Our distributors ask for an empty 19-inch patch panel for 24 keystone jacks, for shielded twisted-pair cabling.
Installers buy the jacks separately, wire them on site and fit them themselves.

1. Volume: 40,000 a year.
2. It fills one rack unit (44.45 mm) to EIA-310: front 482.6 x 43.65 mm, four slots of 10 x 7 mm on 465.1 x 31.75 mm centres. Everything behind the ears passes between posts 450 mm apart and stays inside the unit.
3. The 24 jacks sit in one row. A jack's face is 14.5 x 16 mm. It snaps in from behind between a lower and an upper edge, 19.4 mm apart, 1.5 mm thick and 8.2 mm behind the panel's front. It has a fixed rib below and a springy latch above, and reaches 30 mm behind the edges.
4. Any port takes 50 N, plug pushed or cord pulled, without lasting bend, and gives 1 mm at most.
5. The jacks' bare metal shells are earthed to an M6 point up to 300 mm from the panel's middle, with 0.1 ohm at most from any shell.
6. Each cable is tied singly behind its port, with ties up to 4.8 mm wide. The support takes 30 N down and 100 N sideways.
7. Each port carries a name on a strip at least 8 mm high, readable with cords plugged in and changed without tools.
8. One jack can be changed by hand from behind while its neighbours stay live. Any screws face the rear and take one cross-head driver.
9. Depth 85 mm and mass 500 g at most, without jacks.
10. Black front. Dry rooms; storage from -20 to 60 °C. Whatever surrounds the jacks meets UL 94 V-0 or cannot burn.
11. Factory cost under 6 euros, with tooling spread over three years.
12. We have an assembly hall, a small machine shop and a print room. Our suppliers do moulding, die casting, extrusion, pressing, laser cutting, turning, plating, painting, die cutting and cable making.

# The design

**What pushes on the panel**

The worst plug load is 50 N at a port near the middle. With the ends taken as hinged at the rack screws, 465 mm apart, the bending moment is 50 × 465 / 4 = 5.8 Nm. The cable support sees 30 N down at its middle, or 100 N sideways. Shielded jacks also need a metal path to the rack.

**Steel takes the plug, plastic guides it**

An all-plastic panel could include ports and label holders in one moulding. But PC-ABS is nearly 90 times less stiff than steel. For equal stiffness its ribs would be over four times as deep, about 50 mm, round the space where jacks are fitted. It would also need 24 earth contacts.

An all-steel panel earths the jacks well. But the latch edges lie 8.2 mm behind the front, so 24 port surrounds and the label holders would still have to be added.

I split the work. A steel frame has the latch edges, and a moulded face in front of it guides the jacks and holds the labels. Push and pull go from jack to steel to rack screws.

**Two flanges for stiffness**

The latch edges fix the sheet at 1.5 mm. Left flat, the strips above and below the openings have a section modulus of about 9 mm³, and 5.8 Nm would give over 600 MPa. So the frame is a channel, with flanges reaching 12 mm back from the web's front. At the openings this gives about 107 mm³ and 55 MPa. The deflection is 50 × 465³ / (48 × 210,000 × 900) = 0.55 mm.

The ears step 4.4 mm forward from the web, so the face stands only 3.8 mm proud of them.

**Fitting 24 ports between the posts**

The flat web is 440 mm wide. A pitch of 18 mm would take 432 mm and leave no room for screws. At 17 mm the ports take 408 mm. That leaves 10 mm in the middle for the earth screw, and 11 mm at each end for the cable bar's feet.

The frame needs no opening per jack, only an upper and a lower edge. Four windows take six ports each. A 2 mm tie between two windows hides behind the wall between two ports.

Each port is 14.8 x 16.5 mm at the front, with 2.2 mm walls. Behind the 1.6 mm front wall it is open below for the jack's rib. The roof slopes up 2 mm, so the jack's nose can swing in, and behind the slope it is open above for the latch.

**Earthing without contact springs**

Twenty-four spring fingers would cost parts and assembly time. The jack's own latch already presses its shell down, so I let it press on the frame. The lower steel edge stands 0.1 mm above the port's floor, and the shell rests on metal.

The frame is zinc plated after stamping, so the cut edges are plated too. It is then powder coated black with the web masked, because paint there would insulate the jacks. One lead of 1.5 mm² copper, about 390 mm long, runs from an M4 screw in the web to an M6 ring. A toothed washer bites web and ring terminal, and a spring washer sits under the head.

**A face that can grow**

The face is black PC-ABS V-0, 1.6 mm thick at the front and cored from behind, with 1.2 mm ribs that bear on the web. Screws would add eight parts, and snaps would leave play. Eight heat stakes hold it instead.

Between assembly at 20 °C and either end of the storage range, the outer stakes move 213 × 0.000058 × 40 = 0.5 mm against the steel. Their slots allow 0.75 mm each way. A peg in a round hole keeps the middle in place. The face is cut back about 2 mm clear of each rack slot, so that the rack screws clamp steel.

**Names above the cords**

Below the ports, hanging cords would hide the names, so the strips go above. Four labels of 98.2 x 9 mm each serve six ports. They are matt white polycarbonate film, which takes a pen. A clear cover of polycarbonate film, 0.5 mm thick, springs under a lip at each end of the recess. A nail in its notch bows it out again.

**A rail for the cables**

The rail must leave the jacks' way out free and stay within the depth limit. Its shelf lies 2.25 mm below the jacks and starts 51 mm behind the web.

A flat strip of 16 x 1 mm would see over 1,200 MPa under 30 N. Two lips, 9.5 mm high, turn it into a channel. At the tie slots nearest the middle, 15 N × 212 mm over 40 mm³ gives about 80 MPa.

The arms are angles. An upright cheek alone, 24 mm high and 1 mm thick, has 4 mm³ against a sideways load. Even with the bending shared between its ends, 50 N × 29 mm gives about 360 MPa. A level leg along its lower edge brings this to about 50 MPa.

Sheet of 1.5 mm would add 63 g and take the panel past 500 g, so the bar is 1 mm. It is galvanised strip, which saves a coating. Behind each port, two slots of 3 x 5.5 mm leave a 4 mm bridge for the tie.

**Tools for 40,000 a year**

Over three years, 120,000 panels carry the tooling. Frame and bar each come from a progressive die, which is quicker per piece than laser cutting and folding. The face comes from a straight-pull mould without slides. Labels and covers are cut on steel-rule dies.

Screws, washers, ring terminals and lead are bought. All five screws are M4 x 6 with a cross recess. They enter from behind into collars drawn from the web. Web and collar give 2.8 mm of thread, or four turns, where the sheet alone would give two. No nuts are needed.

**Order of assembly**

1. Put the face on the frame and form the stakes.
2. Lay in the labels and spring in the covers.
3. Fasten the earth lead.
4. Screw on the cable bar.

**Check against the brief**

- Volume: the processes suit 40,000 a year, but the assembly time per panel has yet to be worked out.
- Rack fit: met. The front is 482.6 x 43.65 mm with the slots as given, and the frame is 449.1 mm wide just behind the ears. That leaves only 0.45 mm a side, which the joggles' tolerance must respect.
- Jacks: the sizes are met (edges 19.4 mm apart, 1.5 mm thick, 8.2 mm behind the front), with 0.3 mm of play in width and 0.4 mm in height. Fitting and removal are to be tested, since makes of jack differ.
- 50 N at a port: to be tested. The 0.55 mm is inside the limit of 1 mm. Beside the 2 mm tie I estimate 100 MPa, and 160 MPa in its corners, where soft DC01 might just yield. The frame is therefore stamped from HC260LA strip, with a guaranteed yield half above that, at least 240 MPa. It costs a little more and makes the collars harder to draw.
- Earth: reach met, with 390 mm of lead for 300 mm. Resistance to be tested; the lead itself adds 0.39 × 0.0175 / 1.5 = 0.005 ohm. The face's play on its peg and stakes, 0.1 mm up, can use up the whole step that keeps the shells on steel, so the fit must be made closer or the step higher before release.
- Cable support: 24 tie points, met, with 5.5 mm slots for 4.8 mm ties. Loads to be tested. I estimate 1.1 mm of sag, which with the screw holes' play leaves the lips about 0.5 mm inside the unit. The bar is a tie rail and won't carry heavy cable bundles.
- Names: height and place are met, 9 mm (8 asked) and above the cords. Springing a cover in and lifting it out by nail are to be tested.
- Service: all screws face the rear and take one cross-head driver, met. Changing a jack by hand is to be tested, and its tie must be cut first. That takes a cutter, so we must ask the buyer whether it still counts as by hand.
- Depth: met, 76.8 mm of 85.
- Mass: met, about 450 g of 500 (frame 255, bar 125, face 50, the rest 20).
- Surroundings: the black front is met, and the stakes' slots cover the storage range. The face's V-0 grade has to be one rated at its thinnest wall, about 1 mm above the ports. Card labels and plain PET covers in front would have no fire rating, so both are polycarbonate film rated V-0 at its own thickness, which costs more. The bar's cut edges are bare steel, which limits it to dry rooms.
- Cost: not costed; parts, labour and tooling must be priced against the 6 euros before release. Bare galvanised strip, a mould without slides and the absence of contact springs serve it.

The stakes are permanent, so a broken face means a new frame as well.

design.py (build123d, millimetres) builds the pieces and their assembly, and ends with product, the parts list, where each made piece names the folder of its shop programs. Its other words: bodies: what moves as one, the first standing still; joins: how the copies of a body hold; flexible: thin and springy; cables: drawn only; order: each copy with the way it comes from, and how far; stands: false if it is held, hung or bolted down; mounted: what a wall, door or bench holds; set: formed after fitting; carries: the load of its use; yearly: how many are made in a year; spec: the ratings, loads, sizes and flows of such a product; tools: tool points with their payload.

FILE: design.py
"""1U keystone patch panel, 24 ports, unloaded.

The panel's pieces share one origin: the panel's middle, level with the front of the steel ears. The rear is +y.
A jack latches between two unpainted edges of the frame. They take the push of a plug, and the jack's own latch
presses its shell onto the lower edge, which earths it. The moulded face guides the jack and holds the labels.
"""
from math import copysign, radians, tan

from build123d import *


# Rack face: EIA-310, 19 inch, 1U
WIDTH, HEIGHT, CORNER_R = 482.6, 43.65, 6
SLOT_X, SLOT_Z = 465.1, 31.75
SLOT_L, SLOT_W = 10, 7

# Ports: for keystone jacks with a face of 14.5 x 16
PORTS, PITCH, BANK_X = 12, 17, 107  # two banks, each about its own middle
PORT_W, PORT_H, PORT_Z = 14.8, 16.5, -0.6
LATCH_H, LATCH_DEPTH = 19.4, 8.2  # keystone latch opening, in sheet of 1.5, and its depth behind the front
LATCH_RISE = 0.1  # the lower edge stands over the port's floor, so that the jack lies on steel
ROOF_LAND, ROOF_RISE = 0.5, 2  # the jack's nose swings in under the sloping roof
PORT_X = [(i - (PORTS - 1) / 2) * PITCH for i in range(PORTS)]
BANKS = (-BANK_X, BANK_X)
LATCH_MID = PORT_Z - PORT_H / 2 + LATCH_RISE + LATCH_H / 2

# Face
FACE_L = WIDTH - 1
FACE_T, WALL, RIM = 3.8, 1.6, 1.5
DRAFT, PORT_DRAFT, LABEL_DRAFT = 1, 0.5, 3
CUTBACK_W, CUTBACK_H, CUTBACK_R = 15.7, 12, 5.5
EDGE_R, TIP_R = 0.6, 0.8
BODY_L, BLOCK_H = 438, 18.4  # between the posts it reaches back to the web; the walls beside the ports
RIB, RIB_R, RIB_TOP, STUD_RIB_Z = 1.2, 0.4, 12.5, 11.5
WEB_Y = LATCH_DEPTH - FACE_T

# Heat stakes hold the face on the web. A peg in the middle locates and keys it; the stakes stand in slots, so it can grow with heat
STAKE_X, STAKE_Z = (BANK_X - 2 * PITCH, 213), (-14, 15.5)
STUD_D, STUD_PROUD, STUD_HOLE, STAKE_SLOT, PEG_PROUD = 2.5, 3.8, 2.7, 4, 1
STAKE_HEAD_D, STAKE_HEAD_H, STAKE_HEAD_R = 4.5, 1.4, 1.3
STAKES = [(side * x, z) for side in (-1, 1) for x in STAKE_X for z in STAKE_Z]
PEG = (0, STAKE_Z[0])

# Labels
LABEL_L, LABEL_H, LABEL_Z, LABEL_R = 98.2, 9, 14.6, 0.5
LABEL_T, COVER_T, LABEL_PLAY = 0.3, 0.5, 0.25
LABEL_DEPTH, LIP = 2.2, 1.3
TONGUE_L, TONGUE_W, TONGUE_Z = 1.6, 3, 0.3
NOTCH_L, NOTCH_H = 8, 1.2
LABEL_X = [bank + side * PORTS / 4 * PITCH for bank in BANKS for side in (-1, 1)]

# Frame
SHEET, BEND_R = 1.5, 1
CHANNEL_L, CHANNEL_H, FLANGE, FLANGE_R = 435, 43.5, 12, 2
RELIEF_W, RELIEF_DEPTH, PUNCH_R = 2, 0.8, 0.8
JOGGLE_X, JOGGLE_ANGLE = 221, 60  # the ears step forward, so that the web lies between posts 450 apart
WINDOW_X, WINDOW_R = ((5.5, 106), (108, 208.7)), 0.3  # six ports each
SCREW_D, SCREW_L, SCREW_HOLE, COLLAR_H = 4, 6, 4.3, 1.3  # M4, in tapped collars
BAR_SCREW_X, BAR_SCREW_Z, EARTH_Z = 214.5, (-4.5, 7.5), 5  # all screws face the rear
BEND = SHEET + BEND_R
SEAT_Y = WEB_Y + SHEET  # the web's back
RELIEF_Z = CHANNEL_H / 2 - BEND - RELIEF_DEPTH
EAR_X = JOGGLE_X + WEB_Y / tan(radians(JOGGLE_ANGLE))
BAR_SCREWS = [(side * BAR_SCREW_X, z) for side in (-1, 1) for z in BAR_SCREW_Z]
EARTH_SCREW = (0, EARTH_Z)

# Cable bar
BAR_T, BAR_R, BAR_RELIEF, ARM_R = 1, 1, 1.5, 3
SHELF_Y, SHELF_W, SHELF_Z, LIP_H = 65, 16, -11, 9.5
LIP_X = {-1: 191, 1: 214.5}  # where the front and the rear lip end
LEG_X, LEG_Y, GUSSET_Y = 210, 8.5, 42  # an arm's level leg takes a pull to the side
ARM_X, CHEEK_Y, CHEEK_TAIL = 221.5, (14, 55), 7  # its upright cheek takes the cables' weight
FOOT_Z, FOOT_SLOT = (-9.5, 12), 5.3
TIE_L, TIE_W, BRIDGE_W = 5.5, 3, 4  # slots for ties to 4.8 wide
BAR_BEND = BAR_T + BAR_R
NECK = {side: SHELF_Y + side * (SHELF_W / 2 - BAR_BEND - BAR_T / 2) for side in LIP_X}  # the shelf's edges past its lips
TIE_X = [bank + x + side * (BRIDGE_W + TIE_W) / 2 for bank in BANKS for x in PORT_X for side in (-1, 1)]

# Earth lead
RING_T, BARREL_D, BARREL_L, LEAD_D = 0.75, 3.3, 4.8, 2.8
RING_M4, RING_M6 = (4.3, 8, 7), (6.4, 11.6, 11)  # hole, ring, and reach to the barrel
LEAD_END, LEAD_LOOP, LEAD_BEND = (-120, 54, 0), 120, 12

# Fasteners
HEAD_D, HEAD_H, CROSS = 8, 3.1, (4.4, 1, 4)
SPRING_D, SPRING_HOLE, SPRING_T, SPLIT = 7.6, 4.1, 0.9, 0.3
TOOTHED_D, TOOTHED_T, TEETH, TOOTH_L, TOOTH_GAP = 8, 0.5, 8, 1, 1.2

UP = (Align.CENTER, Align.CENTER, Align.MIN)


def across(y):
    """A sketch plane parallel to the front, at depth y. It extrudes toward the front."""
    return Plane.XZ.offset(-y)


def sheet_section(points, thickness, radius):
    """The section of a bent sheet, from the corners of its middle line and its inside radius."""
    with BuildSketch() as section:
        with BuildLine():
            FilletPolyline(*points, radius=radius + thickness / 2)
        trace(line_width=thickness)
    return section.sketch


def rounded(corners):
    """A face from corners (x, y, radius) that run anticlockwise."""
    with BuildSketch() as outline:
        Polygon(*[corner[:2] for corner in corners], align=None)
        for x, y, radius in corners:
            if radius:
                fillet(outline.vertices().sort_by_distance((x, y, 0))[0], radius)
    return outline.sketch


def make_frame():
    mid = SHEET / 2
    with BuildPart() as frame:
        # Web and joggled ears, with reliefs beside the flanges
        with BuildSketch():
            half = [(JOGGLE_X, WEB_Y + mid), (EAR_X, mid), (WIDTH / 2, mid)]
            add(sheet_section([(-x, y) for x, y in half[::-1]] + half, SHEET, BEND_R))
        extrude(amount=HEIGHT / 2, both=True)
        with BuildSketch(across(SEAT_Y)) as ears:
            RectangleRounded(WIDTH, HEIGHT, CORNER_R)
            Rectangle(CHANNEL_L + 2 * RELIEF_W, HEIGHT, mode=Mode.SUBTRACT)
            fillet([v for v in ears.vertices() if abs(v.X) < WIDTH / 2 - 2 * CORNER_R], PUNCH_R)
            Rectangle(CHANNEL_L + 2 * RELIEF_W, 2 * (RELIEF_Z + PUNCH_R))
            with GridLocations(CHANNEL_L + RELIEF_W, 2 * (RELIEF_Z + RELIEF_W), 2, 2):
                RectangleRounded(RELIEF_W, 2 * RELIEF_W, PUNCH_R, mode=Mode.SUBTRACT)
            with GridLocations(SLOT_X, SLOT_Z, 2, 2):  # EIA-310 slots, for M6 or 10-32
                SlotOverall(SLOT_L, SLOT_W, mode=Mode.SUBTRACT)
        extrude(amount=SEAT_Y, mode=Mode.INTERSECT)
        # Flanges
        z = CHANNEL_H / 2 - mid
        with BuildSketch(Plane.YZ):
            with Locations((WEB_Y, 0)):
                add(sheet_section([(FLANGE, z), (mid, z), (mid, -z), (FLANGE, -z)], SHEET, BEND_R))
        extrude(amount=CHANNEL_L / 2, both=True)
        fillet(frame.edges().filter_by(Axis.Z).group_by(Axis.Y)[-1], FLANGE_R)
        # Four windows, on whose upper and lower edges the jacks latch, and holes for peg and stakes
        with BuildSketch(across(SEAT_Y)):
            for start, end in WINDOW_X:
                with Locations([(side * (start + end) / 2, LATCH_MID) for side in (-1, 1)]):
                    RectangleRounded(end - start, LATCH_H, WINDOW_R)
            with Locations(PEG):
                Circle(STUD_HOLE / 2)
            with Locations(STAKES):
                SlotOverall(STAKE_SLOT, STUD_HOLE)
        extrude(amount=SEAT_Y, mode=Mode.SUBTRACT)
        # Tapped collars for the cable bar and the earth lead
        with Locations(across(WEB_Y)):
            with Locations(*BAR_SCREWS, EARTH_SCREW):
                Cylinder((SCREW_D + SHEET) / 2, COLLAR_H, align=UP)
                Hole(SCREW_D / 2, SHEET)
    return frame.part


def face_outline(inset=0):
    """The face's outline, cut back round the four rack screws."""
    with BuildSketch() as outline:
        Rectangle(FACE_L - 2 * inset, HEIGHT - 2 * inset)
        with GridLocations(WIDTH, HEIGHT, 2, 2):
            RectangleRounded(2 * (CUTBACK_W + inset), 2 * (CUTBACK_H + inset), CUTBACK_R + inset, mode=Mode.SUBTRACT)
        by_x, by_z = outline.vertices().group_by(Axis.X), outline.vertices().group_by(Axis.Y)
        fillet(by_x[0] + by_x[-1] + by_z[0] + by_z[-1], TIP_R)
    return outline.sketch


def face_front():
    """What shows of the face: the slab with its label recesses."""
    with BuildPart() as front:
        with BuildSketch(across(0)):
            add(face_outline())
        extrude(amount=FACE_T, taper=DRAFT)
        fillet(front.faces().sort_by(Axis.Y)[0].edges(), EDGE_R)
        with BuildSketch(across(LABEL_DEPTH - FACE_T)):
            with Locations([(x, LABEL_Z) for x in LABEL_X]):
                RectangleRounded(LABEL_L + 2 * LABEL_PLAY, LABEL_H + 2 * LABEL_PLAY, LABEL_R)
        extrude(amount=LABEL_DEPTH, taper=-LABEL_DRAFT, mode=Mode.SUBTRACT)
    return front.part


def port_room():
    """One keystone port. Behind the front wall it is open below for the jack's rib, and above for its latch."""
    floor, roof, slope = PORT_Z - PORT_H / 2, PORT_Z + PORT_H / 2, tan(radians(DRAFT))
    with BuildPart() as room:
        with BuildSketch(across(-FACE_T)):
            Rectangle(PORT_W, HEIGHT)
        extrude(amount=-LATCH_DEPTH, taper=-PORT_DRAFT)
        with BuildSketch(Plane.YZ):
            Polygon((-FACE_T, floor), (WEB_Y, floor - LATCH_DEPTH * slope), (WEB_Y, RIB_TOP), (0, RIB_TOP),
                    (0, roof + ROOF_RISE), (ROOF_LAND - FACE_T, roof + ROOF_LAND * slope), (-FACE_T, roof), align=None)
        extrude(amount=PORT_W, both=True, mode=Mode.INTERSECT)
    return room.part


def stud(proud, head=False):
    """A stud that passes through the web; a head is melted from one that stands STUD_PROUD over it."""
    with BuildPart() as pin:
        with BuildSketch():
            Circle(STUD_D / 2)
        extrude(amount=SHEET + proud, taper=PORT_DRAFT)
        if head:
            with Locations((0, 0, SHEET)):
                Cylinder(STAKE_HEAD_D / 2, STAKE_HEAD_H, align=UP)
        fillet(pin.edges().sort_by(Axis.Z)[-1], STAKE_HEAD_R if head else RIB_R)
    return pin.part


def make_face(staked=True):
    ports = [bank + x for bank in BANKS for x in PORT_X]
    walls = [bank + (n - PORTS / 2) * PITCH for bank in BANKS for n in range(PORTS + 1)]
    with BuildPart() as hollows:
        with BuildSketch(across(WEB_Y)):
            add(face_outline(RIM))
            with Locations([(bank, LATCH_MID) for bank in BANKS]):
                Rectangle(PORTS * PITCH + RIB, BLOCK_H, mode=Mode.SUBTRACT)
            with Locations([(x, RIB_TOP) for x in walls]):  # each wall runs on as a rib
                Rectangle(RIB, HEIGHT, align=(Align.CENTER, Align.MAX), mode=Mode.SUBTRACT)
            with Locations([(x, copysign(HEIGHT / 2, z)) for x, z in (PEG, *STAKES)]):  # and each stud stands on one
                Rectangle(RIB, HEIGHT - 2 * STUD_RIB_Z, mode=Mode.SUBTRACT)
            with Locations(PEG, *STAKES):
                Circle(STUD_D / 2, mode=Mode.SUBTRACT)
            Rectangle(WIDTH, RIB, mode=Mode.SUBTRACT)
        extrude(amount=LATCH_DEPTH - WALL, taper=PORT_DRAFT)
        fillet(hollows.edges().group_by(Axis.Y)[0], RIB_R)
        with BuildSketch(across(0)):  # the labels' floors
            with Locations([(bank, 0) for bank in BANKS]):
                Rectangle(PORTS * PITCH, HEIGHT, align=(Align.CENTER, Align.MIN))
        extrude(amount=FACE_T, mode=Mode.SUBTRACT)

    with BuildPart() as face:
        add(face_front())
        with BuildSketch(across(0)):
            Rectangle(BODY_L, HEIGHT)
        extrude(amount=-WEB_Y, taper=DRAFT)
        # Cored from behind to an even wall, with ribs that bear on the steel
        add(hollows.part, mode=Mode.SUBTRACT)
        with Locations([(x, 0, 0) for x in ports]):
            add(port_room(), mode=Mode.SUBTRACT)
        # Windows from behind leave a lip at each end of each label recess
        with BuildSketch(across(LIP - FACE_T)):
            with Locations([(x + end * (LABEL_L / 2 + LABEL_PLAY), LABEL_Z + TONGUE_Z)
                            for x in LABEL_X for end in (-1, 1)]):
                Rectangle(2 * (TONGUE_L + LABEL_PLAY), TONGUE_W + 2 * LABEL_PLAY)
        extrude(amount=LIP - FACE_T, taper=-DRAFT, mode=Mode.SUBTRACT)
        # Peg and stakes
        with Locations(Location((PEG[0], WEB_Y, PEG[1]), (-90, 0, 0))):
            add(stud(PEG_PROUD))
        with Locations([Location((x, WEB_Y, z), (-90, 0, 0)) for x, z in STAKES]):
            add(stud(0, head=True) if staked else stud(STUD_PROUD))
    return face.part


def make_label():
    with BuildPart() as label:
        with BuildSketch():
            RectangleRounded(LABEL_L, LABEL_H, LABEL_R)
        extrude(amount=LABEL_T)
    return label.part


def make_label_cover():
    with BuildPart() as cover:
        with BuildSketch():
            RectangleRounded(LABEL_L, LABEL_H, LABEL_R)
            with Locations((0, TONGUE_Z)):
                RectangleRounded(LABEL_L + 2 * TONGUE_L, TONGUE_W, LABEL_R)
            with Locations((0, LABEL_H / 2)):  # nail notch
                RectangleRounded(NOTCH_L, 2 * NOTCH_H, LABEL_R, mode=Mode.SUBTRACT)
        extrude(amount=COVER_T)
    return cover.part


def leg_edge():
    """The right leg's inner edge as (x, y, radius), from the end of the front lip to the front."""
    return [(LIP_X[-1], NECK[-1], BAR_T / 2), (LIP_X[-1] + BAR_RELIEF, NECK[-1], BAR_T), (LEG_X, GUSSET_Y, ARM_R),
            (LEG_X, LEG_Y, BAR_T)]


def cheek_edge():
    """A cheek's upper edge as (y, z, radius), from the foot to the rear."""
    tail = SHELF_Z + CHEEK_TAIL
    return [(CHEEK_Y[0], FOOT_Z[1], ARM_R), (CHEEK_Y[1], tail, ARM_R), (NECK[1], tail, ARM_R)]


def make_cable_bar():
    mid, lip_y = BAR_T / 2, (SHELF_W - BAR_T) / 2
    root_x, root_z = ARM_X - BAR_BEND, SHELF_Z + BAR_R  # where the cheek's bend begins and ends
    with BuildPart() as foot:  # lies flat on the web, under two screws
        with BuildSketch(Plane.XY.offset(FOOT_Z[0])):
            add(sheet_section([(LEG_X, SEAT_Y + mid), (ARM_X - mid, SEAT_Y + mid), (ARM_X - mid, LEG_Y)], BAR_T, BAR_R))
        extrude(amount=FOOT_Z[1] - FOOT_Z[0])
        fillet(foot.edges().filter_by(Axis.Y).group_by(Axis.X)[0], BAR_BEND)
        with BuildSketch(across(SEAT_Y + BAR_T)):
            with Locations([(BAR_SCREW_X, z) for z in BAR_SCREW_Z]):
                SlotOverall(FOOT_SLOT, SCREW_HOLE)
        extrude(amount=BAR_T, mode=Mode.SUBTRACT)

    with BuildPart() as bar:
        # The right half of the shelf, with its two stiffening lips
        for side, end in LIP_X.items():
            with BuildSketch(Plane.YZ):
                with Locations((SHELF_Y, SHELF_Z)):
                    add(sheet_section([(0, -mid), (side * lip_y, -mid), (side * lip_y, -LIP_H)], BAR_T, BAR_R))
            extrude(amount=end)
        fillet([e for e in bar.edges().filter_by(Axis.Y).group_by(Axis.Z)[0] if e.center().X > BAR_T], BAR_T)
        # The arm is an angle: a level leg, whose outer edge turns up into the cheek
        with BuildSketch(Plane.XY.offset(SHELF_Z)):
            add(rounded([(LIP_X[-1], NECK[1], 0), (*leg_edge()[0][:2], 0), *leg_edge()[1:],
                         (root_x, LEG_Y, 0), (root_x, NECK[1], 0)]))
        extrude(amount=-BAR_T)
        with BuildSketch(across(NECK[1])):
            add(sheet_section([(root_x - BAR_T, SHELF_Z - mid), (ARM_X - mid, SHELF_Z - mid), (ARM_X - mid, FOOT_Z[0])],
                              BAR_T, BAR_R))
        extrude(amount=NECK[1] - LEG_Y)
        with BuildSketch(Plane.YZ.offset(ARM_X)):
            add(rounded([(LEG_Y, root_z, 0), (NECK[1], root_z, 0), *cheek_edge()[::-1], (LEG_Y, FOOT_Z[1], 0)]))
        extrude(amount=-BAR_T)
        add(foot.part)
        mirror(about=Plane.YZ)
        # Behind each port, two slots leave a bridge for a cable tie
        with BuildSketch(Plane.XY.offset(SHELF_Z)):
            with Locations([(x, SHELF_Y) for x in TIE_X]):
                RectangleRounded(TIE_W, TIE_L, BAR_T / 2)
        extrude(amount=-BAR_T, mode=Mode.SUBTRACT)
    return bar.part


def make_screw():
    """ISO 7045 pan head, with a cross recess."""
    with BuildPart() as screw:
        Cylinder(HEAD_D / 2, HEAD_H, align=UP)
        fillet(screw.edges().sort_by(Axis.Z)[-1], HEAD_H / 2)
        with Locations(Location((0, 0, HEAD_H)), Location((0, 0, HEAD_H), 90)):
            Box(*CROSS, mode=Mode.SUBTRACT)
        with Locations((0, 0, -SCREW_L)):
            Cylinder(SCREW_D / 2, SCREW_L, align=UP)
    return screw.part


def make_spring_washer():
    """DIN 127 B, pressed flat."""
    with BuildPart() as washer:
        Cylinder(SPRING_D / 2, SPRING_T, align=UP)
        Hole(SPRING_HOLE / 2)
        Box(SPRING_D, SPLIT, SPRING_T, align=(Align.MIN, Align.CENTER, Align.MIN), mode=Mode.SUBTRACT)
    return washer.part


def make_toothed_washer():
    """DIN 6797 A, pressed flat. Its teeth bite the frame and the ring terminal, so that the ring cannot turn."""
    with BuildPart() as washer:
        with BuildSketch():
            Circle(TOOTHED_D / 2)
            Circle(SCREW_HOLE / 2, mode=Mode.SUBTRACT)
            with PolarLocations(TOOTHED_D / 2, TEETH):
                Rectangle(2 * TOOTH_L, TOOTH_GAP, mode=Mode.SUBTRACT)
        extrude(amount=TOOTHED_T)
    return washer.part


def make_ring_terminal(hole, ring, reach):
    """The wire leaves along +x."""
    with BuildPart() as terminal:
        with BuildSketch():
            Circle(ring / 2)
            Rectangle(reach + RING_T, LEAD_D, align=(Align.MIN, Align.CENTER))
            Circle(hole / 2, mode=Mode.SUBTRACT)
        extrude(amount=RING_T)
        with BuildSketch(Plane.YZ.offset(reach)):
            with Locations((0, BARREL_D / 2)):
                Circle(BARREL_D / 2)
                Circle(BARREL_D / 2 - RING_T, mode=Mode.SUBTRACT)
        extrude(amount=BARREL_L)
    return terminal.part


if __name__ == "__main__":
    panel = Location((0, 0, HEIGHT / 2))
    label, cover, screw, washer = make_label(), make_label_cover(), make_screw(), make_spring_washer()
    recesses = [panel * Location((x, LABEL_DEPTH - FACE_T, LABEL_Z), (90, 0, 0)) for x in LABEL_X]
    feet = [panel * Location((x, SEAT_Y + BAR_T, z), (-90, 0, 0)) for x, z in BAR_SCREWS]
    earth = panel * Location((0, SEAT_Y, EARTH_Z), (-90, 0, 90))
    assembly = Compound(children=[
        panel * make_frame(),  # Frame-1
        panel * make_face(),  # Face-1
        *[recess * label for recess in recesses],  # Label
        *[recess * Location((0, 0, LABEL_DEPTH - LIP - COVER_T)) * cover for recess in recesses],  # Label cover
        earth * make_toothed_washer(),  # Toothed washer-1
        earth * Location((0, 0, TOOTHED_T)) * make_ring_terminal(*RING_M4),  # Panel ring terminal-1
        earth * Location((0, 0, TOOTHED_T + RING_T)) * washer,  # Earth washer-1
        earth * Location((0, 0, TOOTHED_T + RING_T + SPRING_T)) * screw,  # Earth screw-1
        Location(LEAD_END) * make_ring_terminal(*RING_M6),  # Rack ring terminal-1
        panel * make_cable_bar(),  # Cable bar-1
        *[seat * washer for seat in feet],  # Bar washer
        *[seat * Location((0, 0, SPRING_T)) * screw for seat in feet],  # Bar screw
    ])

LEAD_START = [0, SEAT_Y + TOOTHED_T + BARREL_D / 2, HEIGHT / 2 + EARTH_Z - RING_M4[2] - BARREL_L]
LABELS, FEET = range(1, len(LABEL_X) + 1), range(1, len(BAR_SCREWS) + 1)
LOWER_EDGE = HEIGHT / 2 + LATCH_MID - LATCH_H / 2
SCREW = {"bought": "ISO7045 M4x6"}
SPRING_WASHER = {"bought": "spring lock washer M4, DIN 127 B, 4.1 x 7.6 x 0.9", "material": "zinc steel",
                 "finish": "zinc steel", "grams": 0.19}

product = {
    "name": "1U 24-port keystone patch panel",
    "yearly": 40000,
    "pieces": {
        "Frame": {"folder": "frame", "material": "steel HC260LA", "finish": "#1e222c paint"},  # the web is left in zinc
        "Face": {"folder": "face", "material": "PC-ABS V0", "finish": "#1e222c plastic", "set": True},
        "Label": {"folder": "label", "material": "PC V0", "finish": "white plastic"},
        "Label cover": {"folder": "label_cover", "material": "PC V0", "finish": "clear", "flexible": True},
        "Cable bar": {"folder": "cable_bar", "material": "galvanised steel DX51D", "finish": "zinc steel"},
        "Bar screw": SCREW,
        "Bar washer": SPRING_WASHER,
        "Earth screw": SCREW,
        "Earth washer": SPRING_WASHER,
        "Toothed washer": {"bought": "toothed lock washer M4, DIN 6797 A, 4.3 x 8 x 0.5", "material": "zinc steel",
                           "finish": "zinc steel", "grams": 0.1},
        "Panel ring terminal": {"bought": "crimp ring terminal M4, uninsulated, 0.5-1.5 mm2",
                                "material": "copper, tinned", "finish": "tin", "grams": 0.56},
        "Rack ring terminal": {"bought": "crimp ring terminal M6, uninsulated, 0.5-1.5 mm2",
                               "material": "copper, tinned", "finish": "tin", "grams": 0.86},
    },
    "bodies": {"panel": ["Frame-1"]},
    "joins": [["Face-1", "Frame-1", "stake"], *[[f"Label cover-{n}", "Face-1", "snap"] for n in LABELS]],

    "cables": [{"d": LEAD_D, "finish": "#8fb82a plastic", "through": [  # earth lead of 1.5 mm2, striped green and yellow
        ["panel", LEAD_START, [0, 0, -1]],
        ["panel", [0, SEAT_Y + FLANGE, 2 * LEAD_D], [0, 1, 0]],
        ["panel", [LEAD_BEND, LEAD_END[1] - 2 * LEAD_BEND, BARREL_D / 2], [1, 0, 0]],
        ["panel", [LEAD_LOOP - LEAD_BEND, LEAD_END[1] - 2 * LEAD_BEND, BARREL_D / 2], [1, 0, 0]],
        ["panel", [LEAD_LOOP, LEAD_END[1] - LEAD_BEND, BARREL_D / 2], [0, 1, 0]],
        ["panel", [LEAD_LOOP - LEAD_BEND, LEAD_END[1], BARREL_D / 2], [-1, 0, 0]],
        ["panel", [LEAD_END[0] + RING_M6[2] + BARREL_L, LEAD_END[1], BARREL_D / 2], [-1, 0, 0]]]}],
    "order": [
        {"put": ["Frame-1"]},
        {"put": ["Face-1"], "from": [0, -1, 0], "travel": 20},
        {"put": [f"Label-{n}" for n in LABELS], "from": [0, -1, 0], "travel": 5},
        {"put": [f"Label cover-{n}" for n in LABELS], "from": [0, -1, 0], "travel": 5},  # bowed to go in
        {"put": ["Toothed washer-1"], "from": [0, 1, 0], "travel": 20},
        {"put": ["Panel ring terminal-1"], "from": [0, 1, 0], "travel": 20},
        {"put": ["Earth washer-1"], "from": [0, 1, 0], "travel": 20},
        {"put": ["Earth screw-1"], "from": [0, 1, 0], "travel": 20},
        {"put": ["Rack ring terminal-1"], "from": [0, 1, 0], "travel": 20},  # comes crimped on the lead, with the other ring
        {"put": ["Cable bar-1"], "from": [0, 1, 0], "travel": 60},
        {"put": [f"Bar washer-{n}" for n in FEET], "from": [0, 1, 0], "travel": 75},
        {"put": [f"Bar screw-{n}" for n in FEET], "from": [0, 1, 0], "travel": 80},
    ],
    "stands": False,
    "mounted": ["Frame-1"],  # by its ears alone, with four screws that belong to the rack
    "carries": [{"on": ["Cable bar-1"], "newtons": 30}],
    "spec": {
        "size": [WIDTH, None, HEIGHT], "grams": 400,
        "mates": [["Frame-1", "rack 19 1U"], ["Face-1", "keystone hole"]],
        "swap": {"pull": [0, -1, 0], "grip": "Frame-1", "tools": True},
        "loads": [{"on": "Frame-1", "newtons": 50, "way": [0, 1, 0],  # a plug pushed home; two edges share it
                   "at": [BANK_X + PORT_X[0], WEB_Y, LOWER_EDGE]},
                  {"on": "Frame-1", "newtons": 50, "way": [0, -1, 0],  # a patch cord pulled; they share this too
                   "at": [BANK_X + PORT_X[4], SEAT_Y, LOWER_EDGE]},
                  {"on": "Cable bar-1", "newtons": 30, "way": [0, 0, -1],  # a knock in the middle of the shelf
                   "at": [0, SHELF_Y, HEIGHT / 2 + SHELF_Z]},
                  {"on": "Cable bar-1", "newtons": 100, "way": [1, 0, 0],  # the cables dressed off to one side
                   "at": [0, SHELF_Y, HEIGHT / 2 + SHELF_Z]}],
    },
}
